**Background**

We supply phone accessories to a large phone maker, which renews or moves its contracts every year. Its customers film themselves and hold video calls alone, and walk out of the picture when they move. They need a desktop phone gimbal that finds a face with its own camera and turns the phone after it, without an app or any link to the phone.

**Goals**

- Follow a person who walks past at 1 m/s, 1.5 m away, for any number of turns.
- Hold a phone of up to 300 g, 70 to 85 mm wide, up to 165 mm long and 12 mm thick, upright or crosswise.
- Let the user set the screen by hand from vertical to facing the ceiling, and at any heading relative to the camera. It stays where it is set.
- Let the camera's view be set by hand at least 14 degrees up and 8 degrees down.
- Track for 5 hours on one charge at a mean draw of at most 0.9 W, with the turning drive at work 15 % of the time and the light dimmed.
- Show a coloured light all round, with separate buttons for tracking, power and light.
- Let a repairer change the battery with ordinary hand tools, without breaking anything.

**Constraints**

- 100,000 a year. The main bought components must be openly sold types, so that supply can follow the contract.
- Folded and without a phone: within 110 mm across and 255 mm high, and at most 280 g.
- Stands on a desk that slopes by 5 degrees, with the heaviest phone gripped at its middle, in every position that can be set.
- 1/4-20 UNC sockets to ISO 1222: one underneath for a tripod, one on the upper part for accessories.
- Charges from USB-C at 5 V.
- Indoor use at 10 to 35 °C.

## Design

**What has to turn, and how hard**

A person at 1 m/s and 1.5 m passes at 1/1.5 = 0.67 rad/s, or 38 degrees a second. That sets the pan speed. Only pan needs a motor; the other movements are settings, and a hand can make them.

The torque comes from two things. A 300 g phone, 165 long and 30 off the pan axis, has about 0.3 × (0.165²/12 + 0.03²) = 0.00095 kg m², and the body adds roughly 0.0001. Reaching 42 degrees a second in 0.1 s takes 8 mN m. On a 5 degree slope the phone's weight adds 2.9 N × sin 5° × 32 mm = 8 mN m. So I need 16 mN m, plus bearing friction.

The first question is what stays still. With cell and electronics in the base, the centre of gravity would be lower, but supply and signals would cross a joint that turns endlessly, which means a slip ring. I put everything electrical in the turning body instead, on a fixed spindle. No lead crosses the joint. The camera turns too, so it sees the remaining error itself and the motor needs no encoder. The price is that the charging lead would wind round the body if someone tracked with it plugged in. It could then pull over a cup or drag the charger off the desk, so the controller keeps the motor off while 5 V is on the port, at the cost of tracking during a charge.

The motor is a 24BYJ48 geared stepper, which many makers sell. It gives 16 mN m at 14 rpm. Set straight on the axis it would start with only 30 mN m. A 15-tooth pinion walking round a fixed 30-tooth gear gives 16 × 2 × 0.92 = 29 mN m at 42 degrees a second, and 55 mN m at starting. At module 0.6 the centres are 13.5 mm, plus 0.1 of play. The tooth force is 55/9 = 6 N, light work for moulded acetal against PA6. The end of the motor's shaft runs in a steady on the chassis, so the gear centres are set from the bearings and not from the motor's ears.

Two 688 bearings sit 10 mm apart in the chassis tube. On a desk, a level push on the phone tips the whole at 5.4 N × 46 mm = 0.25 N m, so each bearing sees about 250/10 = 25 N at most. A wave spring under the end screw presses with 18 N through the gear's hub and both bearings. The turning parts and the phone weigh 5 N, so the play stays closed. The spindle is turned brass, because it carries bearing seats, a gear flat and the tripod thread on one axis. The hub is moulded round it.

**Joints that stay where a hand leaves them**

A steel 1/4-20 stud stands on the dome. The arm screws onto it, and a knurled wheel jams up against the arm. One turn covers every heading and lifts the arm by 1.27 mm, which still leaves 3.3 mm of thread engaged. A plain friction swivel would be quicker to set, but it would creep when someone pulls at the phone.

At the pitch hinge the worst phone is 85 wide, crosswise, with the moving jaw undermost. Its centre is then 21 mm in front of the hinge and 26.9 mm below it, so 34 mm away: 2.9 N × 34 mm = 0.10 N m with the lever level. Two ears of the knuckle rub on a barrel of the arm. Tightening a bare screw on plastic would lose its force as the plastic creeps, so four disc springs, in two nested pairs, supply 2 × 119 = 238 N. About 30 N goes into closing the ears. The rest gives 2 × 210 × 0.3 × 2.4 mm = 0.30 N m, three times the need. That is more than tips the whole, so the user steadies the dome with the other hand while setting it. The friction bends the ears, so each has a buttress at 42 degrees and rounded inside corners. Arm and knuckle are PC-ABS for that reason; the other shells and frames are ABS.

For upright and crosswise the clamp rolls in the knuckle. A hardened steel ring, 0.4 thick, clicks two dimples into four notches. I estimate 0.17 N m to leave a click, against 2.9 N × 11.5 mm = 0.03 N m from an off-centre phone.

The clamp opens by 35 mm on two steel rods with compression springs. It grips with about 10 N on a 70 mm phone and 16 N on an 85 mm one. An upright phone hangs by friction alone, so the pads need a coefficient of 2.9/(2 × 10) = 0.15, which rubber gives. The jaws fold into the clamp.

The camera pod tilts on two trunnions, with curved spring washers as brakes. The window's edge stops it upward, and two flanges of the cell tray stop it downward, before it can pinch the ribbon.

**Shells, leads and the way back in**

At 100,000 a year the plastic pieces are injection moulded. That asks for draft, even walls (2 mm in the lower shell, 1.6 in the dome) and as few slides as possible: the lower shell has one for the buttons and one for the port. The light ring is diffusing PC over ten LEDs. Stud and rods are cold-headed, the detent ring is stamped, and the pads are die-cut.

The cell is a 1.2 Ah pouch of the common 103040 size, in the head behind the vision board. Five leads meet at the main board with 2, 3, 4, 5 and 6 ways, so no plug fits a wrong socket.

Assembly starts in the empty lower shell: button strip, port board, then the chassis with its bearings and main board, then spindle and gear. The leads are plugged in while motor and head lie beside the rim. Then the motor goes in, and the head closes the body. Four screws hold it from below, reached through slots in the hub, and the base covers them. Welding the body shut would save screws but lock in the cell. As it is, a repairer takes off the base, turns the hub's slots to the screws, lifts the head, takes out the motor to free the plugs, unplugs the head, removes three dome screws with LED board and light ring, and slides the dome 4.6 mm forward and up. The cell then peels off its tape. A pouch levered out with a screwdriver can catch fire, so a polyester ribbon runs under it, and both its ends stand 8 mm above the cell for the fingers to pull.

**Against the brief**

- Speed: not shown yet. The motor's 5 V rating gives 42 against 38 degrees a second, for endless turns, but its ULN2003 driver takes nearly 1 V. The torque left at 14 rpm must be worked out, and the supply raised if it is too low. How well the camera keeps hold of a face is to be tested.
- Phone size: met. The pads stand 62 mm apart when shut, the lips clear a phone up to 95 wide, and there is 13.5 mm of depth.
- Screen angle: met, crosswise and upright, with 180 degrees of pitch against 90. An upright phone of 165 mm reaches 165/2 = 82.5 mm below the roll axis. With the axis 67 mm above the arm's foot, any phone over 134 mm long would meet the foot; so the axis is 85 mm above it, at the expense of some stability. While so long a phone rolls, it must lean back by 5 degrees, or its corners catch on foot and wheel.
- Heading: met, by one full turn. Holding: met by calculation, with 0.30 against 0.10 N m in pitch and 0.17 against 0.03 in roll; friction after wear is to be tested.
- Camera: met, 16 up and 10 down against 14 and 8.
- Running time: to be tested. I estimate a mean of 0.85 W, and 4.44 Wh/0.85 W = 5.2 h, a thin margin. At the 0.9 W allowed it would be 4.9 h, and a cold or worn cell gives less, so a larger cell or a lower draw is needed if the test shows less than 5 hours. At full white light it is 2.7 h.
- Light and buttons: met; evenness is to be tested.
- Battery change: to be tested. It needs only a screwdriver, but lining up the hub's slots turns the motor's gears backward, and the ribbon must peel the cell off its tape, with a pull still to be worked out.
- Bought components: met for motor, bearings, cell and camera, which are catalogue types. The ribbon socket comes from one maker. The vision processor is still to be chosen, from openly sold types.
- Size and mass: met, 95 across, 246 high (247.3 with the arm a full turn up) and 250 g, against 110, 255 and 280 g.
- Slope: met by calculation. With the phone flipped up behind, its centre is 30 mm off the axis and 247 mm high. I estimate the centre of the whole at 18 mm off and 168 high, so on its 46 mm radius it tips at about 9 degrees.
- Threads and USB-C: met. A tripod plate less than 67 mm across bears only on the spindle's 10 mm end, so how firmly it stands there is to be tested.
- Room at 35 °C: to be tested. I expect the head to run 8 K warmer, or about 16 K at full white light, which makes 51 °C, and the loads are cut at 55 °C.

Three weak spots remain. There is no slip clutch, so turning the body by hand forces the gears. The tooth load from that must be worked out, and a clutch added if the teeth can't bear it. Only bearing shields and shell lips keep dust out. And a charge at 0.28 A takes over 1.2/0.28 = 4.3 hours, without tracking. The buyer has yet to say whether that will do, and whether the hinge may need two hands.

design.py (build123d, millimetres) builds the pieces and their assembly, and ends with product, the parts list, where each made piece names the folder of its shop programs. Its other words: bodies: what moves as one, the first standing still; joins: how the copies of a body hold; joints: a tree, each at 0 in the pose drawn; after: joints that move first; holds_by: the pair that keeps a setting, or hand, or load; stops: copies that meet at the end of a range; couples: gears, screws, belts and cables; followers: pushed along until they touch; springs: their two ends; cables: drawn only; order: each copy with the way it comes from, and how far; show: about six seconds of the product at work; comes_out: pulls right out; bends: pressed aside as the other moves; limbs: a latch, tab or flap that bends as part of its piece; carries: the load of its use; yearly: how many are made in a year; spec: the ratings, loads, sizes and flows of such a product; drives: what moves each axis; tools: tool points with their payload. Part 1 of 3:

FILE: design.py
"""Desktop face-tracking phone gimbal. The body pans on a fixed spindle; pod, arm and clamp are set by hand."""
import math
from functools import cache

from build123d import *


# The shells and frames of the body share one origin: the pan axis at desk level. Bearings are counted from the front (-y) toward +x.
DRAFT, RIB_DRAFT, SHUT_OFF = 1, 0.6, 5
SCREW_D, PILOT, CLEAR, BOSS_D, PILOT_DEPTH = 2.2, 1.75, 2.6, 5, 6.1  # ST2.2 screws for plastics
QUARTER, QUARTER_PITCH, QUARTER_DRILL = 6.35, 1.27, 5.1  # 1/4-20 UNC camera thread, ISO 1222
INSERT_D = 8.4  # heat-set insert for that thread
BOARD_T = 1

# Base
BASE_R, BASE_TOP, BASE_WALL, BASE_RIM, BASE_SOLE = 47.5, 8.5, 2.5, 2.8, 0.4
SLOT_IN, SLOT_OUT, SLOT_SWEEP, SLOT_BEARINGS = 22, 34, 78, (30, 150, 270)
PAD_IN, PAD_OUT, PAD_T = 42, 46, 1
BASE_BOSS_R, BASE_BOSS_D, BASE_BOSS_Z, BASE_BOSS_BEARINGS = 12.5, 9, 2, (7, 127, 247)
BASE_SCREW_Z, HUB_SEAT = 3.9, 5.4
HUB_R, HUB_TOP, HUB_T, HUB_BOSS_D = 24.5, 11.3, 2.6, 14
ACCESS_D, ACCESS_SWEEP, SLEEVE_D, INDEX_D, INDEX_Y = 5.8, 16, 8.2, 3, -18.5  # the way to the body's screws

# Pan drive; spindle heights count from its lower face
SPINDLE_Z, SPINDLE_HEAD_D, SPINDLE_D, SPINDLE_END_D, SPINDLE_FLAT = 1.5, 10, 7.98, 5.96, 2.3
SPINDLE_SHOULDER, SPINDLE_STEP, SPINDLE_L = 10.5, 25, 30.2
SPINDLE_GROOVE, SPINDLE_GROOVE_W, SPINDLE_GROOVE_D = 6.8, 2, 8.6
SOCKET_DEPTH, SOCKET_DRILLED, END_TAP, END_DRILLED = 6.5, 8.6, 6.2, 7.5
BEARING_D, BEARING_W, BEARING_SPAN = 16, 5, 10  # 688ZZ
BEARING_Z = SPINDLE_Z + SPINDLE_SHOULDER
GEAR_Z = BEARING_Z + BEARING_SPAN + BEARING_W
MODULE, GEAR_TEETH, PINION_TEETH, BACKLASH, CENTRE_PLAY = 0.6, 30, 15, 0.1, 0.1
CENTRES = MODULE * (GEAR_TEETH + PINION_TEETH) / 2 + CENTRE_PLAY
SHROUD_IN, SHROUD_OUT, SHROUD_TOP = 10.1, 11.45, 31.5
GEAR_HUB, GEAR_WEB, GEAR_FACE, PINION_FACE = 1, 2.8, 3.8, 4.4
MOTOR_Z, MOTOR_D, MOTOR_L, MOTOR_OFFSET, MOTOR_EARS, MOTOR_EAR_T = 36, 24, 19, 7, 31, 0.8  # 24BYJ48
SHAFT_D, SHAFT_FLATS, SHAFT_L, SHAFT_ROUND = 5, 3, 10, 4
MOTOR_Y = CENTRES - MOTOR_OFFSET
MOTOR_SCREW_D, STEADY_D, STEADY_BORE, STEADY_CORE_Y = 2.6, 7.6, 5.1, 12.4
STEADY_UNDER, STEADY_FLOOR, STEADY_TOP = 24.2, 25.6, 27.4
PRELOAD_L = SPINDLE_Z + SPINDLE_L - GEAR_Z - GEAR_WEB

# Lower shell and buttons
CUP_Z, CUP_TOP, CUP_R, CUP_FOOT_R, CUP_CORNER, CUP_WALL = 11.8, 54.3, 32.7, 31.4, 7.5, 2
BUTTON_Z, BUTTON_FACE_R, BUTTON_PLAY = 43.5, 33, 0.2
BUTTONS = ((-13.4, 9.2), (0, 10.8), (13.4, 9.2))  # x and diameter
STRIP_BACK, STRIP_T, STRIP_ROOT, STRIP_HALF, STRIP_ARM = -23.25, 1, 24, 14.6, 2.4
SWITCH_H, SWITCH_STROKE = 2.5, 0.15
PORT_Z, PORT_MOUTH, PORT_SCREWS = 20, 30.3, ((-8.6, 24.4), (8.6, 24.4))
USB_W, USB_H, USB_L = 8.94, 3.26, 6.8  # USB Type-C receptacle

# Chassis and boards
DECK_Z, DECK_T, DECK_R, DECK_FRONT, TUBE_D = 18.5, 1.8, 27, -22.1, 20
DOUBLER_R, DOUBLER_T, DECK_NOTCH = 24.2, 0.8, 15
SLEEVE_TOP = DECK_Z - DOUBLER_T - 0.2
DECK_SCREWS = [(-10, -10), (10, -10), (-8, 12), (8, 12)]
POSTS = [(-18.1, -9.6), (18.1, -9.6), (-14.2, 14.7), (14.2, 14.7)]
POST_D, POST_BORE, POST_SEAT, POST_FLOOR, POST_COLLAR = 6.9, 4.6, 50.5, 1.5, 2
MAIN_Y, MAIN_Z, MAIN_W, MAIN_H, MAIN_SCREWS = -19.5, 35, 40, 28, ((-17, 0), (17, 0))
MAIN_SOCKETS = {2: (-10.2, 2.8), 3: (-9.6, 10.5), 4: (10, 3), 5: (0, -2), 6: (8.5, 10)}  # pins: place on the board's back
LED_Z, LED_IN, LED_OUT, LED_R, LED_COUNT, LED_SOCKET_BEARING = 50, 20, 30, 27, 10, 105
VISION_Y, VISION_Z, VISION_W, VISION_H, VISION_SCREWS = -8.8, 76, 37, 36, ((-15.4, 5), (15.4, 5))
VISION_SOCKET, RIBBON_SOCKET, PORT_SOCKET = (14.7, -9), (0, -14), (-5.5, 18.6)
SOCKET_H, PLUG_H = 4.25, 6.3  # JST SH, upright
CELL_SOCKET_H, CELL_PLUG_H, CELL_PITCH = 6.6, 8.6, 2  # JST PH, upright
RIBBON_H = 6.05  # Molex 502231
WIRE_D, WIRE_BEND = 0.7, 2.3

# Light ring, tray and domes
RING_TOP, RING_R, RING_IN, RING_FLANGE_R, RING_FLANGE_Z = 56.9, 32.6, 29, 24.8, 53.4
TRAY_TOP, TRAY_T, TRAY_R, TRAY_FLAT = 57, 1.6, 28.8, 28.2
DOME_SCREW_R, FLUTE_BEARINGS, DOME_BOSS_TOP = 26, (75, 285), 64
CELL_L, CELL_T, CELL_H, CELL_Y, TAPE_T = 42, 10, 30, 4, 1  # 103040 pouch with its protection board
PULL_W, PULL_T, PULL_END = 10, 0.1, 8  # the ribbon that lifts the cell, and how far its ends stand above it
POCKET_H, REAR_BOSS_D, DOME_SLIDE = 19, 4, 4.6
WAIST, DOME_R, DOME_RIM_R, DOME_WALL = 78, 29.1, 29.65, 1.6
NECK_R, NECK_TOP = 12.2, 107.1
SHELL_R, SHELL_RIM_R, SHELL_ARC, SHELL_TOP, SHELL_PLAY = 31, 31.6, 29.3, 99, 0.1
BEAD, BEAD_TOP, BEAD_RAMP = 0.5, 59.3, 30
OPENING = ((0, 65), (6, 65.3), (11.5, 66.9), (15.2, 69.6), (17.2, 73.5), (17.7, 78), (17.8, 85), (17.9, 91), (18.2, 95.5), (19.2, 97.7), (20.8, 98.7))  # x, z of the shell's edge
BEVEL_FRONT, BEVEL_TOP = 2.3, 1.3
STUD_Z, STUD_L, STUD_AF, STUD_HEAD, STUD_NECK = 104.5, 13.3, 9, 3, 1.6
STUD_BLANK = 5.5

# Camera pod; its pieces count from the tilt axis
TILT_Y, TILT_Z, TILT_UP, TILT_DOWN = -20, 84.8, 16, 10
POD_W, POD_H, POD_ARCH, POD_CORNER, POD_FRONT = 20.4, 24.6, 15, 3.6, -9.3
POD_BACK, POD_WALL, POD_WEB = 2, 1.4, -5
TRUNNION_D, TILT_WASHER_D, TILT_WASHER_T, TILT_WASHER_H = 3, 7, 0.15, 0.5
CHEEK_X, CHEEK_T, CHEEK_FRONT, CHEEK_BACK, LEG_T = POD_W / 2 + TILT_WASHER_H, 1.5, -3.4, 3.6, 1.3
STOP_X, STOP_T, STOP_Z, POD_HEEL = 8.5, 1.2, 77.5, 10  # the downward stops, and how far below its axis the pod meets them
WINDOW_SIDE, WINDOW_ABOVE, WINDOW_BELOW = 0.3, 0.85, 1.3  # room to tilt
BEZEL_FRONT, BEZEL_STEPS, PLATE_FRONT, LENS_CONE, LENS_FLOOR, LENS_D = -10, 5, -8.2, 9.2, 4.8, 2.6
CAMERA_SIDE, PLATE_FLAT, BEZEL_GATE_X = 8.5, 6.8, 8

# Wheel and arm; the arm's heights count from its foot
WHEEL_Z, WHEEL_T, WHEEL_R, WHEEL_BULGE, WHEEL_RIBS = 107.2, 6, 12.8, 13.9, 60
ARM_Z = WHEEL_Z + WHEEL_T
FOOT_R, FOOT_T, ARM_HALF, ARM_FRONT, ARM_BACK, ARM_HOLLOW_R = 11.7, 6.1, 9.8, 7.9, 14.5, 11
HEAD_Z, HEAD_R, HEAD_SLOT_Y, HEAD_SLOT_W, HEAD_SLOT_Z = 96.1, 13.8, 10.6, 2.3, 100.4
PIT_Y, PIT_Z, PIT_D = 9.7, 80.2, 1.4
HEAD_CORE_SWEEP = 226  # the pocket in the head's back ends a wall short of the ears' notches
HINGE_Y, HINGE_Z, EYE_R, BARREL_HALF, EAR_OUT, EAR_NECK = 8.7, 106.6, 3, 5.5, 9.5, 1.6
EAR_LEAN, EAR_FOOT, EAR_NECK_R, EAR_ROOT_R, SHOULDER_R = 42, 6.2, 1.5, 1.2, 4  # the ears' buttress and the knuckle's inside radii
HINGE_BORE, HINGE_INSERT_D, HINGE_INSERT_L, HINGE_SEAT, EAR_PLAY = 3.2, 4, 3.5, 8.2, 0.03
WASHER_T, DISC_T, DISC_CONE = 0.5, 0.3, 0.04  # the disc springs' cone is 0.15 when free
EAR_IN, DISC_PAIR = BARREL_HALF + EAR_PLAY, 2 * DISC_T + DISC_CONE

# Clamp; its pieces count from the middle of its face, the knuckle from its own face
CLAMP_Y, CLAMP_Z, CLAMP_HALF_W, CLAMP_HALF_L, CLAMP_T, CLAMP_SEAM = -6.3, 204.4, 16, 41.6, 8.6, 24.1
CLAMP_EDGE, CLAMP_BACK_HALF, END_Z, END_T = 1.5, 14.4, 34.3, 6.3
WINDOW_HALF_W, WINDOW_HALF_L, WINDOW_STEP, WELL_HALF_W, FLOOR_Y = 11.2, 37.7, 2.6, 9.7, 4.3
PIN_Y, PIN_Z, PIN_D, PIN_SEAT, PIN_L = 1.7, 32.3, 1.6, 1.585, 28
PIN_FLOOR = PIN_L / 2 + 0.1
JAW_HALF, JAW_L, JAW_R, JAW_BACK, JAW_GROOVES = 9.5, 19.6, 2.4, 1.4, (4.2, 9.4)
HEEL_HALF, HEEL_L, HEEL_BACK, JAW_BORE = 8.3, 4.2, 2.1, 1.56
JAW_SEAT, JAW_SEAT_Z, JAW_TOE_IN, JAW_LIP, JAW_LIP_Z = 0.1, 2.4, 2, 2.3, 15.2
JAW_PAD_W, JAW_PAD_L, JAW_PAD_T = 17, 12.4, 0.8
TONGUE_HALF, TONGUE_END, TONGUE_Y, TONGUE_T, TONGUE_SLOT, GUIDE_W = 7, -22, 4.7, 1, 2.1, 1.4
FLOOR_SEAM_Z, TONGUE_HOLE = -4, (-4.9, -1.2)
COVER_Y, PEG_Z, PEG_D, TRAVEL = 7.5, 19, 3.8, 35
WELD_X, WELD_ENDS, WELD_W, WELD_T, DIRECTOR_H = 8.6, (-29, 22.5), 1, 0.15, 0.45
ROD_X, ROD_Y, ROD_D, ROD_HEAD_D, ROD_HEAD_T, ROD_Z, ROD_L = 11.85, 5.6, 2, 3.5, 1, -36.7, 68.5
ROD_SEAT, CHANNEL_D, CHANNEL_TOP, FRAME_BACK_END = 1.98, 3.8, 22.1, -39.2
SPRING_D, SPRING_WIRE, SPRING_COILS, SPRING_FREE = 3.5, 0.4, 47, 79  # the pair grips with 8.5 N at 65 mm and 20 N at 95 mm
SPRING_L = CHANNEL_TOP - ROD_Z
KNUCKLE_Y, KNUCKLE_R, KNUCKLE_T = CLAMP_Y + CLAMP_T + 0.05, 12.5, 5.3
KNUCKLE_WEB, ROLL_D, ROLL_KEY_R, ROLL_KEY_D, ROLL_KEY_BEARINGS = 3, 10, 3.8, 1.6, (90, 210, 270)
DETENT_T, DETENT_HUB_R, DETENT_IN, DETENT_OUT, DETENT_SWEEP, DETENT_BORE = 0.4, 5.5, 7, 10.4, 150, 3.2
DIMPLE_H, DIMPLE_D, NOTCH_DEPTH, NOTCH_FLOOR, FLANK = 0.7, 1, 0.42, 0.6, 30
DIMPLE_R, ROLL_SEAT = (DETENT_IN + DETENT_OUT) / 2, KNUCKLE_Y + KNUCKLE_WEB + 0.05 - CLAMP_Y

UP, DOWN, FRONT, BACK, RIGHT, LEFT = (0, 0, 1), (0, 0, -1), (0, -1, 0), (0, 1, 0), (1, 0, 0), (-1, 0, 0)
STANDING = (Align.CENTER, Align.CENTER, Align.MIN)
CUT = Mode.SUBTRACT


def slope(degrees):
    return math.tan(math.radians(degrees))


def polar(radius, bearing):
    return radius * math.sin(math.radians(bearing)), -radius * math.cos(math.radians(bearing))


DOME_SCREWS = [polar(DOME_SCREW_R, a) for a in (*FLUTE_BEARINGS, 180)]
BASE_SCREWS = [polar(BASE_BOSS_R, a) for a in BASE_BOSS_BEARINGS]
RING_SOCKET = polar((LED_IN + LED_OUT) / 2 - 1, LED_SOCKET_BEARING)
MOTOR_SCREWS = [(side * MOTOR_EARS / 2, MOTOR_Y) for side in (-1, 1)]
ROLL_KEYS = [polar(ROLL_KEY_R, a) for a in ROLL_KEY_BEARINGS]


def outline(points, plane=Plane.XY):
    """A sketch through corners (u, v) or (u, v, corner radius)."""
    corners = [p[:2] for p in points]
    clockwise = sum(a[0] * b[1] - a[1] * b[0] for a, b in zip(corners, corners[1:] + corners[:1])) < 0
    with BuildSketch(plane) as sketch:
        Polygon(*(corners[::-1] if clockwise else corners), align=None)
        for u, v, radius in (p for p in points if len(p) == 3):
            fillet(sketch.vertices().sort_by_distance((u, v, 0))[0], radius)
    return sketch.sketch


def oblong(u0, u1, v0, v1, radius=0, plane=Plane.XY):
    return outline([(u, v, radius) if radius else (u, v) for u, v in ((u0, v0), (u1, v0), (u1, v1), (u0, v1))], plane)


def across(y):
    """The x-z plane at that depth; it faces the front."""
    return Plane.XZ.offset(-y)


def turned(points, mode=Mode.ADD):
    """Revolves corners (radius, z) about z."""
    revolve(outline(points, Plane.XZ), Axis.Z, mode=mode)


def peg(at, way, d, length, draft=0, mode=Mode.ADD):
    """A round boss or hole, d across where it starts; it widens along its way by the draft."""
    with Locations(Plane(origin=at, z_dir=way)):
        if draft:
            Cone(d / 2, d / 2 + length * slope(draft), length, align=STANDING, mode=mode)
        else:
            Cylinder(d / 2, length, align=STANDING, mode=mode)


def lead_in(at, way, d, size=0.3):
    """The chamfer at the mouth of a hole that runs along way."""
    peg(at, way, d + 2 * size, size * 1.2, -45, CUT)


def seat(floor, way, d, depth, land=2.9):
    """The bore of a press fit: a straight land above its floor, and draft from there to its mouth."""
    peg(floor, way, d, land, mode=CUT)
    peg(Vector(floor) + Vector(way) * land, way, d, depth - land, 1.5, CUT)


def drafted(sketch, plane, depth, draft=RIB_DRAFT, mode=Mode.ADD):
    """Extrudes a sketch from the plane, narrowing as it goes; a negative depth goes behind the plane."""
    with BuildPart() as prism:
        extrude(sketch, abs(depth), taper=draft)
    add(plane * (prism.part if depth > 0 else prism.part.mirror(Plane.XY)), mode=mode)


def level(z):
    return Plane.XY.offset(z)


# ---------------------------------------------------------------- base and pan drive
def base_section():
    """Half the section of the dished base, before its slots."""
    under = BASE_TOP - BASE_WALL
    with BuildSketch(Plane.XZ) as section:
        with BuildLine():
            Polyline((SLOT_IN, BASE_TOP), (0, BASE_TOP), (0, under), (SLOT_IN - 0.5, under), (SLOT_OUT - 0.6, 3.4), (SLOT_OUT - 0.5, 1.3),
                     (SLOT_OUT + 2, 1.3), (SLOT_OUT + 2.1, 4), (PAD_IN - 1.3, 2.8), (PAD_IN - 1.2, BASE_SOLE), (PAD_IN - 0.2, BASE_SOLE), (PAD_IN - 0.2, PAD_T),
                     (PAD_OUT + 0.2, PAD_T), (PAD_OUT + 0.2, BASE_SOLE), (BASE_R, BASE_SOLE), (BASE_R, BASE_RIM))
            ThreePointArc((BASE_R, BASE_RIM), (SLOT_OUT, 7), (SLOT_IN, BASE_TOP))
        make_face()
        fillet(section.vertices().group_by(Axis.X)[-1], 0.6)
    return section.sketch


def make_base():
    with BuildPart() as base:
        revolve(base_section(), Axis.Z)
        for bearing in SLOT_BEARINGS:
            with BuildSketch(mode=Mode.PRIVATE) as slot:
                SlotArc(CenterArc((0, 0), (SLOT_IN + SLOT_OUT) / 2, bearing - 90 - SLOT_SWEEP / 2, SLOT_SWEEP, mode=Mode.PRIVATE), SLOT_OUT - SLOT_IN + 0.2)
            drafted(slot.sketch, level(BASE_TOP + 0.5), -BASE_TOP, DRAFT, CUT)
        for x, y in BASE_SCREWS:
            peg((x, y, BASE_BOSS_Z), UP, BASE_BOSS_D, BASE_TOP - BASE_BOSS_Z - 1, DRAFT)
            peg((x, y, BASE_SCREW_Z), DOWN, 4.8, 3, DRAFT, CUT)
            peg((x, y, HUB_SEAT), UP, BOSS_D + 0.4, 4, DRAFT, CUT)
            peg((x, y, 0), UP, CLEAR, BASE_TOP, mode=CUT)
        peg((0, 0, 0), UP, HUB_BOSS_D + 0.3, BASE_TOP, mode=CUT)
        lead_in((0, 0, BASE_TOP), DOWN, HUB_BOSS_D + 0.3)
    return base.part


def make_base_pad():
    with BuildPart() as pad:
        Cylinder(PAD_OUT, PAD_T, align=STANDING)
        Cylinder(PAD_IN, PAD_T, align=STANDING, mode=CUT)
    return pad.part


def spindle_blank():
    """The spindle's turned outside; its head is knurled for the hub and drawn plain"""
    head, shaft, end, groove = SPINDLE_HEAD_D / 2, SPINDLE_D / 2, SPINDLE_END_D / 2, SPINDLE_GROOVE_D / 2
    with BuildPart() as blank:
        turned([(0, 0), (head - 0.3, 0), (head, 0.3), (head, SPINDLE_GROOVE), (groove, SPINDLE_GROOVE), (groove, SPINDLE_GROOVE + SPINDLE_GROOVE_W),
                (head, SPINDLE_GROOVE + SPINDLE_GROOVE_W), (head, SPINDLE_SHOULDER), (shaft, SPINDLE_SHOULDER), (shaft, SPINDLE_STEP - 0.4), (shaft - 0.4, SPINDLE_STEP),
                (end, SPINDLE_STEP), (end, SPINDLE_L - 0.3), (end - 0.3, SPINDLE_L), (0, SPINDLE_L)])
    return blank.part


def make_spindle():
    """The fixed shaft that the body pans on"""
    point = slope(31) / 2
    with BuildPart() as spindle:
        add(spindle_blank())
        # Tripod socket, 1/4-20 UNC
        turned([(0, 0), (QUARTER / 2, 0), (QUARTER / 2, SOCKET_DEPTH), (QUARTER_DRILL / 2, SOCKET_DEPTH), (QUARTER_DRILL / 2, SOCKET_DRILLED), (0, SOCKET_DRILLED + QUARTER_DRILL * point)], CUT)
        # M3 for the end screw
        turned([(0, SPINDLE_L), (1.5, SPINDLE_L), (1.5, SPINDLE_L - END_TAP), (1.25, SPINDLE_L - END_TAP), (1.25, SPINDLE_L - END_DRILLED), (0, SPINDLE_L - END_DRILLED - 2.5 * point)], CUT)
        # Flat that keys the fixed gear
        extrude(oblong(SPINDLE_FLAT, 5, -5, 5, plane=level(SPINDLE_STEP)), SPINDLE_L - SPINDLE_STEP, mode=CUT)
    return spindle.part


def make_hub():
    under = HUB_TOP - HUB_T
    with BuildPart() as hub:
        turned([(0, SPINDLE_Z + 0.3), (HUB_BOSS_D / 2 - 0.12, SPINDLE_Z + 0.3, 0.4), (HUB_BOSS_D / 2, under), (HUB_R, under, 0.6), (HUB_R + 0.05, HUB_TOP), (0, HUB_TOP)])
        for x, y in BASE_SCREWS:
            peg((x, y, HUB_SEAT), UP, BOSS_D, under - HUB_SEAT + 1, DRAFT)
            peg((x, y, 0), UP, PILOT, HUB_TOP, mode=CUT)
        # The driver reaches the body's four screws through these slots; a jig's pin in the index hole lines them up
        for x, y in POSTS:
            with BuildSketch(mode=Mode.PRIVATE) as slot:
                SlotArc(CenterArc((0, 0), math.hypot(x, y), math.degrees(math.atan2(y, x)) - ACCESS_SWEEP / 2, ACCESS_SWEEP, mode=Mode.PRIVATE), ACCESS_D + 0.2)
            drafted(slot.sketch, level(under), HUB_T, 2, CUT)
        peg((0, INDEX_Y, under), UP, INDEX_D, HUB_T, mode=CUT)
        lead_in((0, INDEX_Y, under), UP, INDEX_D)
        with Locations((0, 0, SPINDLE_Z)):
            add(spindle_blank(), mode=CUT)
    return hub.part


def involute(teeth):
    """The outline of a spur gear with 20 degree teeth; one tooth points along +x."""
    pitch = MODULE * teeth / 2
    base, tip, root = pitch * math.cos(math.radians(20)), pitch + MODULE, pitch - 1.25 * MODULE
    unwound = lambda r: math.sqrt(max((r / base) ** 2 - 1, 0)) - math.acos(min(base / r, 1))
    half = lambda r: (math.pi * MODULE - BACKLASH) / (4 * pitch) + unwound(pitch) - unwound(r)
    at = lambda r, a: (r * math.cos(a), r * math.sin(a))
    foot = max(base, root + 0.1)
    with BuildSketch() as sketch:
        with BuildLine():
            for k in range(teeth):
                middle, step = 2 * math.pi * k / teeth, 2 * math.pi / teeth
                for side in (-1, 1):
                    Line(at(root, middle + side * half(root)), at(foot, middle + side * half(foot)))
                    ThreePointArc(*[at(r, middle + side * half(r)) for r in (foot, pitch, tip)])
                Line(at(tip, middle - half(tip)), at(tip, middle + half(tip)))
                Line(at(root, middle + half(root)), at(root, middle + step - half(root)))
        make_face()
    return sketch.sketch


def make_fixed_gear():
    """The gear that the pinion walks round"""
    with BuildPart() as gear:
        extrude(level(GEAR_HUB) * involute(GEAR_TEETH), GEAR_FACE)
        # The hub bears on the bearing's inner ring only
        peg((0, 0, 0), UP, 10.2, GEAR_HUB)
        peg((0, 0, GEAR_WEB), UP, 12.8, GEAR_FACE, DRAFT, CUT)
        with BuildSketch():
            Circle(SPINDLE_END_D / 2 + 0.04)
            with Locations((SPINDLE_FLAT + 0.03, 0)):
                Rectangle(3, 8, align=(Align.MIN, Align.CENTER), mode=CUT)
        extrude(amount=GEAR_WEB, mode=CUT)
    return gear.part


def shaft_flats(tight=0.0):
    with BuildSketch() as sketch:
        Circle((SHAFT_D - tight) / 2)
        Rectangle(SHAFT_FLATS - tight, SHAFT_D, mode=Mode.INTERSECT)
    return sketch.sketch


def make_pinion():
    """Pressed onto the flats of the motor's shaft"""
    with BuildPart() as pinion:
        extrude(Rot(Z=-90) * involute(PINION_TEETH), PINION_FACE)
        extrude(shaft_flats(0.06), PINION_FACE, mode=CUT)
        for end in (0, -1):
            chamfer(pinion.faces().sort_by(Axis.Z)[end].inner_wires()[0].edges(), 0.3)
    return pinion.part


# ---------------------------------------------------------------- lower body
def cup(wall=0):
    """The lower shell's outside as a solid, or with its wall the room in it."""
    lean = (CUP_R - CUP_FOOT_R) / (CUP_TOP - CUP_Z)
    with BuildPart() as solid:
        turned([(0, CUP_Z + wall), (CUP_FOOT_R - wall + wall * lean, CUP_Z + wall, CUP_CORNER - wall), (CUP_R - wall, CUP_TOP), (0, CUP_TOP)])
    return solid.part


def port_opening(reach=5):
    """The way through the rear wall for a USB-C plug and its grip."""
    z = PORT_Z + BOARD_T + USB_H / 2
    with BuildPart() as opening:
        extrude(oblong(-USB_W / 2 - 0.25, USB_W / 2 + 0.25, z - USB_H / 2 - 0.25, z + USB_H / 2 + 0.25, 1.5, across(PORT_MOUTH - 1.6)), -reach)
        extrude(oblong(-6.5, 6.5, z - 3.5, z + 3.5, 2.5, across(PORT_MOUTH + 0.3)), -reach)
    return opening.part


def make_lower_shell():
    floor = CUP_Z + CUP_WALL
    with BuildPart() as shell:
        add(cup())
        add(cup(CUP_WALL), mode=CUT)
        # Bosses for chassis and port board, and the seats of the button strip
        for x, y in DECK_SCREWS:
            peg((x, y, DECK_Z), DOWN, BOSS_D, DECK_Z - floor + 0.5, DRAFT)
        for x, y in PORT_SCREWS:
            peg((x, y, PORT_Z), DOWN, BOSS_D, PORT_Z - CUP_Z, DRAFT)
        # Sleeves lead the body's screws from the floor into the chassis' posts
        for x, y in POSTS:
            peg((x, y, SLEEVE_TOP), DOWN, SLEEVE_D, SLEEVE_TOP - floor + 0.5, DRAFT)
        for post, boss in zip(POSTS[2:], DECK_SCREWS[2:]):
            drafted(oblong(0, math.dist(post, boss), -1.8, 1.8), Plane((*boss, floor - 0.5), Vector(post) - Vector(boss)), SLEEVE_TOP - floor + 0.5)
        for x in (-7, 7):
            drafted(oblong(x - 0.7, x + 0.7, -31, STRIP_BACK - STRIP_T + 0.05), level(floor - 1), STRIP_ROOT - floor)
            drafted(oblong(x - 0.7, x + 0.7, -26, DECK_FRONT - 0.3), level(floor - 1), DECK_Z - floor + 1)
        add(cup(), mode=Mode.INTERSECT)
        for x, y in DECK_SCREWS:
            peg((x, y, DECK_Z), DOWN, PILOT, PILOT_DEPTH - 0.7, mode=CUT)
        for x, y in PORT_SCREWS:
            peg((x, y, PORT_Z), DOWN, PILOT, PILOT_DEPTH, mode=CUT)
        for x, y in POSTS:
            peg((x, y, CUP_Z), UP, ACCESS_D, SLEEVE_TOP - CUP_Z, -3, CUT)
            lead_in((x, y, CUP_Z), UP, ACCESS_D, 0.5)
        peg((0, INDEX_Y, CUP_Z), UP, INDEX_D, CUP_WALL, mode=CUT)
        peg((0, 0, CUP_Z), UP, TUBE_D + 0.3, CUP_WALL, mode=CUT)
        lead_in((0, 0, floor), DOWN, TUBE_D + 0.3, 0.5)
        for x, d in BUTTONS:
            peg((x, -20, BUTTON_Z), FRONT, d + 2 * BUTTON_PLAY, 15, mode=CUT)
        add(port_opening(), mode=CUT)
    return shell.part


def button_symbol(x):
    """The sunk symbol by which the finger tells a button: tracking, power, light."""
    with BuildSketch() as symbol:
        if x < 0:
            SlotOverall(4, 1.6, rotation=90)
        else:
            Circle(1.2 if x else 2.4)
            Circle(0.7 if x else 1.8, mode=CUT)
        if x > 0:
            with PolarLocations(2.1, 8):
                Rectangle(0.9, 0.45)
        if x == 0:
            with Locations((0, 1.6)):
                Rectangle(2, 2.4, mode=CUT)
                Rectangle(0.6, 2.8)
    return symbol.sketch


def button_cap(x, d):
    """A hollow cap whose dished face follows the shell, with the plunger that presses the switch."""
    facing = Vector(x, -math.sqrt(BUTTON_FACE_R ** 2 - x ** 2), 0).normalized()
    face = facing * (BUTTON_FACE_R - 0.2) + Vector(0, 0, BUTTON_Z)
    dish_r, dish = 18, 0.45 * (d / BUTTONS[1][1]) ** 2
    with BuildPart() as room:
        peg((x, STRIP_BACK, BUTTON_Z), FRONT, d - 2.2, 12, -DRAFT)
        split(bisect_by=Plane(face - facing * 1.8, z_dir=facing), keep=Keep.BOTTOM)
        peg((x, STRIP_BACK, BUTTON_Z), FRONT, 2, 12, DRAFT, CUT)
    with BuildPart() as mark:
        extrude(across(-20) * Pos(x, BUTTON_Z) * button_symbol(x), 15)
        split(bisect_by=Plane(face - facing * (dish + 0.25), z_dir=facing), keep=Keep.TOP)
    with BuildPart() as cap:
        peg((x, STRIP_BACK, BUTTON_Z), FRONT, d + 0.1, 12, -RIB_DRAFT)
        split(bisect_by=Plane(face, z_dir=facing), keep=Keep.BOTTOM)
        fillet(cap.faces().sort_by(Axis(face, facing))[-1].edges(), 0.4)
        with Locations(face + facing * (dish_r - dish)):
            Sphere(dish_r, mode=CUT)
        add(room.part, mode=CUT)
        add(mark.part, mode=CUT)
    return cap.part


def make_button_strip():
    with BuildPart() as strip:
        # Bar and three springy arms
        extrude(oblong(-STRIP_HALF, STRIP_HALF, DECK_Z, STRIP_ROOT, plane=across(STRIP_BACK)), STRIP_T)
        extrude(oblong(-9, 9, DECK_Z, DECK_Z + DECK_T, plane=across(STRIP_BACK)), STRIP_BACK - DECK_FRONT + 0.05)
        for x, d in BUTTONS:
            extrude(oblong(x - STRIP_ARM / 2, x + STRIP_ARM / 2, STRIP_ROOT, BUTTON_Z - d / 2 + 0.6, plane=across(STRIP_BACK)), STRIP_T)
            add(button_cap(x, d))
    return strip.part


def deck_outline():
    with BuildSketch() as deck:
        Circle(DECK_R)
        add(oblong(-DECK_R, DECK_R, -DECK_R, DECK_FRONT), mode=CUT)
        add(outline([(-9.6, DECK_NOTCH, 1), (9.6, DECK_NOTCH, 1), (9.6, 19.4, 1), (12.6, 19.4, 1), (12.6, 30), (-12.6, 30), (-12.6, 19.4, 1), (-9.6, 19.4, 1)]), mode=CUT)
    return deck.sketch


def make_chassis():
    """Carries bearings, motor and main board"""
    deck_top, tube_top = DECK_Z + DECK_T, GEAR_Z + 0.2
    with BuildSketch() as shroud:
        Circle(SHROUD_OUT)
        Circle(TUBE_D / 2 - 1, mode=CUT)
        add(oblong(-DECK_R, DECK_R, 2, DECK_R), mode=CUT)
    with BuildSketch() as doubler:
        add(deck_outline())
        Circle(DOUBLER_R, mode=Mode.INTERSECT)
        with Locations(*DECK_SCREWS):
            Circle(BOSS_D / 2 + 0.25, mode=CUT)
    with BuildPart() as chassis:
        extrude(level(DECK_Z) * deck_outline(), DECK_T)
        # The deck is thicker from the tube to the posts, where a push on the arm bends it
        extrude(level(DECK_Z) * doubler.sketch, -DOUBLER_T)
        # Bearing tube; its lower end is the pilot in the shell's floor
        peg((0, 0, BEARING_Z), UP, TUBE_D, DECK_Z - BEARING_Z, RIB_DRAFT)
        peg((0, 0, tube_top), DOWN, TUBE_D, tube_top - deck_top, RIB_DRAFT)
        # The shroud keeps the leads out of the fixed gear's teeth
        drafted(shroud.sketch, level(deck_top), SHROUD_TOP - deck_top)
        peg((0, 0, tube_top), UP, 2 * SHROUD_IN, SHROUD_TOP - tube_top, RIB_DRAFT, CUT)
        for x, y in POSTS:
            peg((x, y, POST_SEAT + POST_COLLAR), DOWN, POST_D, POST_SEAT + POST_COLLAR - deck_top, RIB_DRAFT)
        for x, y in MOTOR_SCREWS:
            peg((x, y, MOTOR_Z), DOWN, 6, MOTOR_Z - deck_top, RIB_DRAFT)
        # The steady takes the end of the motor's shaft, and so sets the gears' centres to the bearings; it reaches out over the port board
        peg((0, CENTRES, STEADY_TOP), DOWN, STEADY_D, STEADY_TOP - deck_top, RIB_DRAFT)
        drafted(oblong(-2.5, 2.5, TUBE_D / 2 - 1, CENTRES), level(deck_top), tube_top - deck_top)
        extrude(outline([(DECK_NOTCH, deck_top), (DECK_R, deck_top), (DECK_R, STEADY_UNDER), (DECK_NOTCH + (STEADY_UNDER - deck_top) * slope(SHUT_OFF), STEADY_UNDER)], Plane.YZ), STEADY_D / 2 + 1, both=True, mode=CUT)
        peg((0, STEADY_CORE_Y, STEADY_UNDER), DOWN, 2.6, STEADY_UNDER - DECK_Z + DOUBLER_T, DRAFT, CUT)
        peg((0, CENTRES, STEADY_FLOOR), UP, STEADY_BORE, STEADY_TOP - STEADY_FLOOR, mode=CUT)
        lead_in((0, CENTRES, STEADY_TOP), DOWN, STEADY_BORE)
        # Pillars that back the main board
        for x, _ in MAIN_SCREWS:
            drafted(oblong(x - 2.2, x + 2.2, MAIN_Y - 1, -11), level(deck_top), MAIN_Z + MAIN_H / 2 - 1 - deck_top, 0.52)
        extrude(oblong(-DECK_R, DECK_R, -DECK_R, MAIN_Y, plane=level(deck_top)), MAIN_H + 2, mode=CUT)
        # Ribs from the tube to the posts
        for x, y in POSTS[:2] + MOTOR_SCREWS:
            drafted(oblong(TUBE_D / 2 - 1, math.hypot(x, y) - 2.4, -0.65, 0.65), Plane((0, 0, deck_top), (x, y, 0)), 4.5)
        peg((0, 0, BEARING_Z + BEARING_W), UP, BEARING_D - 2, BEARING_SPAN, DRAFT, CUT)
        for z, way in ((BEARING_Z + BEARING_W, DOWN), (BEARING_Z + BEARING_SPAN, UP)):
            seat((0, 0, z), way, BEARING_D - 0.08, BEARING_W + 1)
        lead_in((0, 0, BEARING_Z), UP, BEARING_D, 0.4)
        lead_in((0, 0, tube_top), DOWN, BEARING_D, 0.4)
        for x, y in POSTS:
            peg((x, y, POST_SEAT - POST_FLOOR), DOWN, POST_BORE, POST_SEAT - DECK_Z, RIB_DRAFT, CUT)
            peg((x, y, POST_SEAT), DOWN, CLEAR, POST_FLOOR + 1, mode=CUT)
            lead_in((x, y, POST_SEAT - POST_FLOOR), UP, CLEAR)
            lead_in((x, y, DECK_Z - DOUBLER_T), UP, POST_BORE + 0.6)
            peg((x, y, POST_SEAT), UP, BOSS_D - 0.1, POST_COLLAR, 2, CUT)
        for x, y in MOTOR_SCREWS:
            peg((x, y, MOTOR_Z), DOWN, MOTOR_SCREW_D - 0.45, 8, -RIB_DRAFT, CUT)
            peg((x, y, MOTOR_Z - 7), DOWN, 3, MOTOR_Z - DECK_Z, RIB_DRAFT, CUT)
        for x, y in DECK_SCREWS:
            peg((x, y, DECK_Z), UP, CLEAR, DECK_T, mode=CUT)
        for x, v in MAIN_SCREWS:
            peg((x, MAIN_Y, MAIN_Z + v), BACK, PILOT, PILOT_DEPTH, mode=CUT)
    return chassis.part


# ---------------------------------------------------------------- upper body
def make_light_ring():
    lip, lip_z, flange_top = CUP_R - CUP_WALL - 0.2, LED_Z + BOARD_T + 0.3, TRAY_TOP - TRAY_T - 0.2
    with BuildPart() as ring:
        turned([(RING_IN + 0.1, lip_z), (lip - 0.4, lip_z), (lip - 0.05, lip_z + 0.6), (lip, CUP_TOP), (RING_R, CUP_TOP), (RING_R - 0.15, RING_TOP, 0.7), (RING_IN + 0.05, RING_TOP),
                (RING_IN, flange_top), (RING_FLANGE_R, flange_top), (RING_FLANGE_R, RING_FLANGE_Z), (RING_IN, RING_FLANGE_Z)])
        # Notches key it to the tray's legs
        for x, y in DOME_SCREWS:
            peg((x, y, RING_FLANGE_Z), UP, BOSS_D + 0.6, flange_top - RING_FLANGE_Z, mode=CUT)
    return ring.part


def make_cell_tray():
    """Carries cell, vision board and camera pod"""
    under, top = TRAY_TOP - TRAY_T, level(TRAY_TOP)
    pocket_x, pocket_front, pocket_back, wall = CELL_L / 2 + 0.3, CELL_Y - CELL_T / 2 - 0.3, CELL_Y + CELL_T / 2 + 0.5, 1.6
    cheek_h, pillar_h = TILT_Z + TRUNNION_D / 2 - TRAY_TOP, VISION_Z + VISION_SCREWS[0][1] + 3 - TRAY_TOP
    spread = (TILT_Z - TRAY_TOP) * slope(RIB_DRAFT)
    with BuildPart() as tray:
        peg((0, 0, under), UP, 2 * TRAY_R, TRAY_T)
        for x, y in DOME_SCREWS:
            peg((x, y, LED_Z + BOARD_T), UP, BOSS_D, under - LED_Z - BOARD_T, DRAFT)
        for x, y in POSTS:
            peg((x, y, POST_SEAT), UP, BOSS_D - 0.4, under - POST_SEAT, DRAFT)
        # Cell pocket; its tall front wall carries the vision board's pillars
        drafted(oblong(-pocket_x - wall, pocket_x + wall, pocket_front - wall, pocket_back + wall, 3), top, POCKET_H)
        # The dome's rear boss comes down along this rail, which keeps the dome off the cell
        drafted(oblong(-0.8, 0.8, pocket_back + 1, DOME_SCREW_R - REAR_BOSS_D / 2 - DOME_SLIDE - 0.2), top, POCKET_H)
        drafted(oblong(-17, 17, pocket_front - wall - 0.2, pocket_front + 1), top, pillar_h)
        for x, _ in VISION_SCREWS:
            drafted(oblong(x - 2.2, x + 2.2, VISION_Y - 1, pocket_front + 1), top, pillar_h, 0.52)
        extrude(oblong(-TRAY_R, TRAY_R, VISION_Y - 2, VISION_Y, plane=top), pillar_h, mode=CUT)
        drafted(oblong(-pocket_x - 0.3, pocket_x + 0.3, pocket_front - 0.3, pocket_back + 0.3, 1.4), level(TRAY_TOP + 29), -29, mode=CUT)
        # Forked cheeks for the pod's trunnions; their tips are chamfered for its spring washers
        for side in (-1, 1):
            drafted(oblong(side * (CHEEK_X - spread), side * (CHEEK_X + CHEEK_T + spread), TILT_Y + CHEEK_FRONT - spread, TILT_Y + CHEEK_BACK + spread), top, cheek_h)
        tip = TRAY_TOP + cheek_h
        extrude(outline([(-CHEEK_X, tip - 1), (CHEEK_X, tip - 1), (CHEEK_X + 0.5, tip), (-CHEEK_X - 0.5, tip)], across(TILT_Y)), 5, both=True, mode=CUT)
        fork = TRUNNION_D / 2 + 0.1
        extrude(outline([(TILT_Y - fork, TILT_Z - fork, fork - 0.05), (TILT_Y + fork, TILT_Z - fork, fork - 0.05), (TILT_Y + fork + 0.06, TILT_Z + 2), (TILT_Y - fork - 0.06, TILT_Z + 2)], Plane.YZ), 15, both=True, mode=CUT)
        # The inner dome slides up to this lip
        lip = DOME_RIM_R - DOME_WALL - 0.15
        revolve(outline([(lip - 1.2, TRAY_TOP), (lip, TRAY_TOP), (lip - 0.2, TRAY_TOP + 1.5), (lip - 1.15, TRAY_TOP + 1.5)], Plane.XZ).rotate(Axis.Z, -130), Axis.Z, 80)
        # Flat that keeps the gate's scar off the light ring, and the way for the leads
        extrude(oblong(TRAY_FLAT, TRAY_R + 1, -10, 10, plane=level(under)), TRAY_T, mode=CUT)
        extrude(oblong(-14.5, 14.5, TILT_Y + CHEEK_BACK + 0.8, VISION_Y - 1.6, 1.5, level(under)), TRAY_T, mode=CUT)
        # A flange turns in from each cheek; the pod's lower rear corners stop on them when it looks down
        stop_y = TILT_Y + POD_BACK * math.cos(math.radians(TILT_DOWN)) + POD_HEEL * math.sin(math.radians(TILT_DOWN))
        flare, cheek_flare = ((z - under) * slope(RIB_DRAFT) for z in (STOP_Z, TILT_Z))
        cheek_in, cheek_out, front, back = CHEEK_X - cheek_flare, CHEEK_X + CHEEK_T + cheek_flare, stop_y - flare, stop_y + STOP_T + flare
        plan = [(STOP_X - flare, front), (cheek_in, front), (cheek_in, TILT_Y), (cheek_out, TILT_Y), (cheek_out, back), (STOP_X - flare, back)]
        for side in (-1, 1):
            drafted(outline([(side * x, y) for x, y in plan]), level(under), STOP_Z - under)
        for x, y in DOME_SCREWS:
            peg((x, y, TRAY_TOP), DOWN, CLEAR - 0.1, TRAY_TOP - LED_Z, RIB_DRAFT, CUT)
        for x, y in POSTS:
            peg((x, y, POST_SEAT), UP, PILOT + 0.05, PILOT_DEPTH - 0.5, -RIB_DRAFT, CUT)
        for x, v in VISION_SCREWS:
            peg((x, VISION_Y, VISION_Z + v), BACK, PILOT, PILOT_DEPTH, mode=CUT)
    return tray.part


def dome(rim_r, waist_r, arc_r):
    """A solid dome: a skirt that leans in up to the waist, and an arc from there."""
    crown = (waist_r - arc_r, WAIST + arc_r)
    with BuildPart() as solid:
        with BuildSketch(Plane.XZ):
            with BuildLine():
                Polyline(*([crown] if crown[0] else []), (0, crown[1]), (0, TRAY_TOP), (rim_r, TRAY_TOP), (waist_r, WAIST))
                RadiusArc((waist_r, WAIST), crown, -arc_r)
            make_face()
        revolve(axis=Axis.Z)
    return solid.part.rotate(Axis.Z, 45)


def dome_room():
    return dome(DOME_RIM_R - DOME_WALL, DOME_R - DOME_WALL, DOME_R - DOME_WALL)


def shell_room():
    return dome(DOME_RIM_R + SHELL_PLAY, DOME_R + SHELL_PLAY, DOME_R + SHELL_PLAY)


def pod_outline(inset=0.0, above=0.0, below=0.0):
    """The pod's section: straight sides, arched top and bottom."""
    half, arch = POD_W / 2 - inset, POD_ARCH - inset
    top, bottom = POD_H / 2 - inset + above, -POD_H / 2 + inset - below
    drop = arch - math.sqrt(arch ** 2 - half ** 2)
    with BuildSketch() as sketch:
        with BuildLine():
            ThreePointArc((half, top - drop), (0, top), (-half, top - drop))
            Line((-half, top - drop), (-half, bottom + drop))
            ThreePointArc((-half, bottom + drop), (0, bottom), (half, bottom + drop))
            Line((half, bottom + drop), (half, top - drop))
        make_face()
        fillet(sketch.vertices(), max(POD_CORNER - inset, 1))
    return sketch.sketch


def pod_window():
    return Pos(0, TILT_Z) * pod_outline(-WINDOW_SIDE, WINDOW_ABOVE - WINDOW_SIDE, WINDOW_BELOW - WINDOW_SIDE)


def dome_flute(bearing, grow=0.0, floor=DOME_BOSS_TOP):
    """The upright channel that cores out a screw boss of the inner dome; grown, the boss itself."""
    radius = 2.2 + grow
    with BuildPart() as flute:
        drafted(Rot(Z=bearing - 90) * outline([(DOME_SCREW_R - radius, -radius, radius - 0.05), (34, -radius), (34, radius), (DOME_SCREW_R - radius, radius, radius - 0.05)]), level(SHELL_TOP), floor - SHELL_TOP, DRAFT)
    return flute.part


def stud_shape():
    with BuildPart() as stud:
        turned([(0, 0), (STUD_BLANK / 2, 0), (STUD_BLANK / 2, STUD_NECK), (QUARTER / 2, STUD_NECK), (QUARTER / 2, STUD_L), (0, STUD_L)])
        with BuildSketch():
            RegularPolygon(STUD_AF / 2, 6, major_radius=False)
        extrude(amount=-STUD_HEAD)
    return stud.part


def make_top_stud():
    return stud_shape()


def neck_room():
    """The hollow under the neck, round the stud's boss and between its ribs."""
    with BuildPart() as room:
        peg((0, 0, NECK_TOP - 2), DOWN, 2 * (NECK_R - 1.8), 6, DRAFT)
        add(dome_room())
    return room.part


def make_inner_dome():
    boss_z = STUD_Z - STUD_HEAD - 1.8
    with BuildPart() as fittings:
        for bearing in FLUTE_BEARINGS:
            add(dome_flute(bearing, 1.3, TRAY_TOP))
        peg((*DOME_SCREWS[-1], TRAY_TOP), UP, REAR_BOSS_D, SHELL_TOP - TRAY_TOP, 0.52)
        drafted(oblong(-1.5, 1.5, DOME_SCREW_R, DOME_RIM_R), level(SHELL_TOP), TRAY_TOP - SHELL_TOP)
        # Two legs slide along the outside of the cheeks and hold them against the pod's spring washers; a rib on each shuts the fork
        leg, spread = CHEEK_X + CHEEK_T + 0.03, (SHELL_TOP - TILT_Z) * slope(RIB_DRAFT)
        for side in (-1, 1):
            plan = [(leg - spread, -27), (leg + LEG_T, -27), (leg + LEG_T, TILT_Y + 2), (leg + 0.4, TILT_Y + 2), (leg - spread, TILT_Y + 0.6)]
            drafted(outline([(side * x, y) for x, y in plan]), level(SHELL_TOP), TILT_Z - 2.5 - SHELL_TOP)
            drafted(oblong(side * CHEEK_X, side * (leg + 0.5), TILT_Y - 1, TILT_Y + 0.6), level(SHELL_TOP), TILT_Z + TRUNNION_D / 2 + 0.15 - SHELL_TOP)
        add(dome(DOME_RIM_R - 0.8, DOME_R - 0.8, DOME_R - 0.8), mode=Mode.INTERSECT)
    with BuildPart() as inner:
        add(dome(DOME_RIM_R, DOME_R, DOME_R))
        peg((0, 0, NECK_TOP), DOWN, 2 * NECK_R, 5, DRAFT)
        fillet(inner.edges().filter_by(GeomType.CIRCLE).group_by(Axis.Z)[-1], 0.4)
        add(neck_room(), mode=CUT)
        add(fittings.part)
        # The stud's boss and its ribs
        peg((0, 0, boss_z), UP, 13.6, NECK_TOP - 1 - boss_z, DRAFT)
        for turn in (45, 135):
            drafted(Rot(Z=turn) * oblong(-NECK_R + 0.8, NECK_R - 0.8, -0.65, 0.65), level(NECK_TOP - 1), -3)
        # Rebate for the shell's bead
        turned([(DOME_RIM_R - BEAD - 0.05, TRAY_TOP), (DOME_RIM_R + 1, TRAY_TOP), (DOME_RIM_R + 1, BEAD_TOP), (DOME_RIM_R, BEAD_TOP),
                (DOME_RIM_R - BEAD, BEAD_TOP - BEAD / slope(BEAD_RAMP))], CUT)
        peg((*DOME_SCREWS[-1], DOME_BOSS_TOP), UP, PILOT - 0.1, 11, -RIB_DRAFT, CUT)
        for bearing in FLUTE_BEARINGS:
            add(dome_flute(bearing), mode=CUT)
        for x, y in DOME_SCREWS:
            peg((x, y, TRAY_TOP), UP, PILOT, DOME_BOSS_TOP - TRAY_TOP, mode=CUT)
        extrude(across(-14) * pod_window(), 20, mode=CUT)
        with Locations((0, 0, STUD_Z)):
            add(stud_shape(), mode=CUT)
    return inner.part


def shell_bevel():
    """The glossy bevel round the shell's opening: down round the pod in front, over both cheeks, and likewise down the back."""
    def on_shell(z):
        rise = max(z - WAIST, 0)
        lean = (SHELL_RIM_R - SHELL_R) * max(WAIST - z, 0) / (WAIST - TRAY_TOP)
        return SHELL_R - SHELL_ARC + math.sqrt(SHELL_ARC ** 2 - rise ** 2) + lean

    quarter = [Vector(x, -math.sqrt(on_shell(z) ** 2 - x ** 2), z) for x, z in OPENING]
    half = [*quarter, Vector(on_shell(SHELL_TOP), 0, SHELL_TOP), *(Vector(p.X, -p.Y, p.Z) for p in quarter[::-1])]
    edge = half + [Vector(-p.X, p.Y, p.Z) for p in half[-2:0:-1]]
    edge = edge[len(half) - 1:] + edge[:len(half) - 1]
    outside, inside, run = [], [], [0]
    for before, point, after in zip(edge[-1:] + edge, edge, edge[1:] + edge[:1]):
        normal = (point - Vector(0, 0, min(point.Z, WAIST))).normalized()
        along = (after - point).normalized() + (point - before).normalized()
        wall = (point - Vector(0, 0, min(point.Z, WAIST))).length - DOME_R
        width = BEVEL_FRONT + (BEVEL_TOP - BEVEL_FRONT) * max(point.Z - WAIST, 0) / (SHELL_TOP - WAIST)
        inward = normal.cross(along).normalized() * width - normal * min(wall, SHELL_R - DOME_R)
        outside.append(point - inward * 0.4)
        inside.append(point + inward * 1.4)
        run.append(run[-1] + (after - point).length)
    return Face.make_surface_from_curves(*(Edge.make_spline(points, periodic=True, parameters=run) for points in (outside, inside)))


def make_dome_shell():
    inner = DOME_RIM_R + SHELL_PLAY
    with BuildPart() as room:
        add(shell_room())
        # Two keys run in the inner dome's flutes
        for bearing in FLUTE_BEARINGS:
            drafted(Rot(Z=bearing - 90) * oblong(DOME_R - 1.4, DOME_R + 2, -1.6, 1.6), level(WAIST + 12), DOME_BOSS_TOP + 1 - WAIST - 12, mode=CUT)
    with BuildPart() as shell:
        add(dome(SHELL_RIM_R, SHELL_R, SHELL_ARC))
        add(room.part, mode=CUT)
        split(bisect_by=shell_bevel(), keep=Keep.BOTH)
        add(shell.solids().sort_by(Axis.Z)[0], mode=Mode.REPLACE)
        # Snap bead; its ramps ride over the inner dome, and out of the mould's core
        ramp = BEAD / slope(BEAD_RAMP)
        turned([(inner + 0.3, TRAY_TOP), (inner, TRAY_TOP), (inner - BEAD, TRAY_TOP + ramp), (inner - BEAD, BEAD_TOP - ramp), (inner, BEAD_TOP), (inner + 0.3, BEAD_TOP)])
    return shell.part

# ---------------------------------------------------------------- camera pod
def make_camera_pod():
    with BuildPart() as pod:
        drafted(pod_outline(), across(0), -POD_FRONT, DRAFT)
        fillet(pod.faces().sort_by(Axis.Y)[0].edges(), 0.6)
        drafted(pod_outline(), across(0), -POD_BACK, DRAFT)
        drafted(pod_outline(POD_WALL + 0.1), across(POD_FRONT), POD_FRONT - POD_WEB, RIB_DRAFT, CUT)
        # Hollow back with the camera's pocket, and the trunnions
        drafted(pod_outline(POD_WALL), across(POD_BACK), POD_BACK - POD_WEB - 1.2, DRAFT, CUT)
        half = CAMERA_SIDE / 2
        extrude(oblong(-half - 1.2, half + 1.2, -half - 1.2, half + 1.2, 1, across(POD_WEB + 1.2)), -2.8)
        extrude(oblong(-half - 0.1, half + 0.1, -half - 0.1, half + 0.1, plane=across(POD_WEB + 1.2)), -3, mode=CUT)
        peg((0, POD_WEB, 0), BACK, 7.2, 2, mode=CUT)
        # Opening that takes the scar of the bezel's gate
        extrude(oblong(BEZEL_GATE_X - 1, BEZEL_GATE_X + 0.55, -1, 1, 0.4, across(POD_WEB)), -2, mode=CUT)
        for way in (LEFT, RIGHT):
            peg(Vector(way) * (POD_W / 2 - 0.5), way, TRUNNION_D, TILT_WASHER_H + CHEEK_T + 0.35)
            chamfer(pod.faces().sort_by(Axis((0, 0, 0), way))[-1].edges(), 0.3)
    return pod.part


def make_camera_bezel():
    inset = POD_WALL + 0.2
    with BuildPart() as bezel:
        drafted(pod_outline(inset), across(POD_FRONT), POD_FRONT - POD_WEB, RIB_DRAFT)
        drafted(pod_outline(inset), across(POD_FRONT), POD_FRONT - BEZEL_FRONT, 10)
        drafted(pod_outline(inset + 1.1), across(POD_WEB), POD_WEB - PLATE_FRONT, DRAFT, CUT)
        # The hood steps down to the faceplate
        for step in range(BEZEL_STEPS + 1):
            depth = 0.17 * (step + 1) if step < BEZEL_STEPS else 2
            extrude(across(BEZEL_FRONT) * pod_outline(3.1 + 0.38 * step, -0.08 * step, -0.08 * step), -depth, mode=CUT)
        # Raised chevrons where the finger tilts the pod
        for side in (-1, 1):
            chevron = [(-1.6, 7.3), (-1, 7.3), (0, 8.2), (1, 7.3), (1.6, 7.3), (0, 8.8)]
            extrude(outline([(x, side * z) for x, z in chevron], across(BEZEL_FRONT + 0.1)), -1)
    return bezel.part


def make_faceplate():
    depth = POD_WEB - PLATE_FRONT
    with BuildPart() as plate:
        extrude(across(PLATE_FRONT) * pod_outline(POD_WALL + 1.5), -1.1)
        peg((0, PLATE_FRONT + 0.5, 0), BACK, LENS_CONE + 2, depth - 0.5, -41)
        peg((0, PLATE_FRONT, 0), BACK, LENS_CONE, depth - 1.1, -math.degrees(math.atan2(LENS_CONE - LENS_FLOOR, 2 * (depth - 1.1))), CUT)
        peg((0, PLATE_FRONT, 0), BACK, LENS_D, depth, mode=CUT)
        # Flat that leaves room for the gate's scar
        extrude(oblong(PLATE_FLAT, POD_W, -POD_H, POD_H, plane=across(PLATE_FRONT)), -depth, mode=CUT)
    return plate.part


# ---------------------------------------------------------------- wheel, arm and knuckle
def make_lock_wheel():
    with BuildPart() as wheel:
        with BuildSketch(Plane.XZ) as section:
            with BuildLine():
                Polyline((WHEEL_R, WHEEL_T - 1), (WHEEL_R, WHEEL_T), (INSERT_D / 2, WHEEL_T), (INSERT_D / 2, 0), (WHEEL_R, 0), (WHEEL_R, 1))
                ThreePointArc((WHEEL_R, 1), (WHEEL_BULGE, WHEEL_T / 2), (WHEEL_R, WHEEL_T - 1))
            make_face()
            chamfer([v for v in section.vertices() if v.X > INSERT_D and abs(v.Y - WHEEL_T / 2) > 2.5], 0.4)
        revolve(axis=Axis.Z)
        # Cored from below
        turned([(6.5, 0), (10.9, 0), (10.8, WHEEL_T - 2, 0.6), (6.6, WHEEL_T - 2, 0.6)], CUT)
        with BuildSketch():
            with PolarLocations(0, WHEEL_RIBS):
                add(outline([(WHEEL_R + 0.45, 0), (WHEEL_BULGE + 0.1, -0.45), (WHEEL_BULGE + 0.1, 0.45)]))
        extrude(amount=WHEEL_T, mode=CUT)
    return wheel.part


def ear_outline(play=0.0):
    """An ear of the knuckle seen from the side, about the pitch axis; a buttress runs from its eye down to the knuckle's back."""
    front, back, foot = KNUCKLE_Y - HINGE_Y - play, KNUCKLE_Y + KNUCKLE_T - HINGE_Y, -EAR_FOOT - play
    touch = polar(EYE_R + play, 90 - EAR_LEAN)
    root = touch[1] - (touch[0] - back) / slope(EAR_LEAN)
    with BuildSketch() as sketch:
        Circle(EYE_R + play)
        add(outline([(front, foot), (back, foot), (back, root), touch, (0, 0), (0, -EAR_NECK), (front, -EAR_NECK)]))
        # The ear's inside corners are round, since the hinge's friction bends it to and fro; its notch in the arm needs no radii
        if not play:
            fillet(sketch.vertices().sort_by_distance((back, root, 0))[0], EAR_ROOT_R)
            fillet(sketch.vertices().sort_by_distance((-EYE_R, -EAR_NECK, 0))[0], EAR_NECK_R)
    return sketch.sketch


def head_relief(side, reach=10):
    """What one side core takes from the head: the ear's notch, the slot in the rim, half the hinge bore and the pit below the head."""
    plane = Plane.YZ.offset(side * BARREL_HALF)
    with BuildPart() as slot:
        extrude(oblong(HEAD_SLOT_Y, HEAD_SLOT_Y + HEAD_SLOT_W, HEAD_SLOT_Z, HEAD_Z + HEAD_R + 2, 1.1, plane), side * reach)
        peg((0, ARM_FRONT, HEAD_Z), BACK, 2 * HEAD_R - 3.2, 10, mode=CUT)
    with BuildPart() as relief:
        extrude(plane * Pos(HINGE_Y, HINGE_Z) * ear_outline(0.25), side * reach)
        # The ear lies on this flat when the clamp is flipped over
        extrude(oblong(HINGE_Y, ARM_BACK + 1, HINGE_Z + EAR_NECK - 0.1, HINGE_Z + EYE_R, plane=plane), side * reach)
        add(slot.part)
        peg((0, HINGE_Y, HINGE_Z), (side, 0, 0), HINGE_BORE, BARREL_HALF + 1)
        peg((side * (ARM_HALF - 0.5), PIT_Y, PIT_Z), (side, 0, 0), PIT_D, reach)
    return relief.part


def arm_hollow():
    """The trough in the arm's front, above the foot."""
    with BuildPart() as hollow:
        turned([(0, FOOT_T - 1), (ARM_HOLLOW_R, FOOT_T - 1), (ARM_HOLLOW_R, HEAD_Z - HEAD_R - 4), (ARM_FRONT - 1, HEAD_Z - HEAD_R), (0, HEAD_Z - HEAD_R)])
        add(above_foot(), mode=Mode.INTERSECT)
    return hollow.part


def above_foot():
    """All that lies over the foot's top, which falls a little toward the front."""
    fall = 30 * slope(RIB_DRAFT)
    with BuildPart() as above:
        extrude(outline([(-30, FOOT_T - fall), (30, FOOT_T + fall), (30, 130), (-30, 130)], Plane.YZ), 40, both=True)
    return above.part
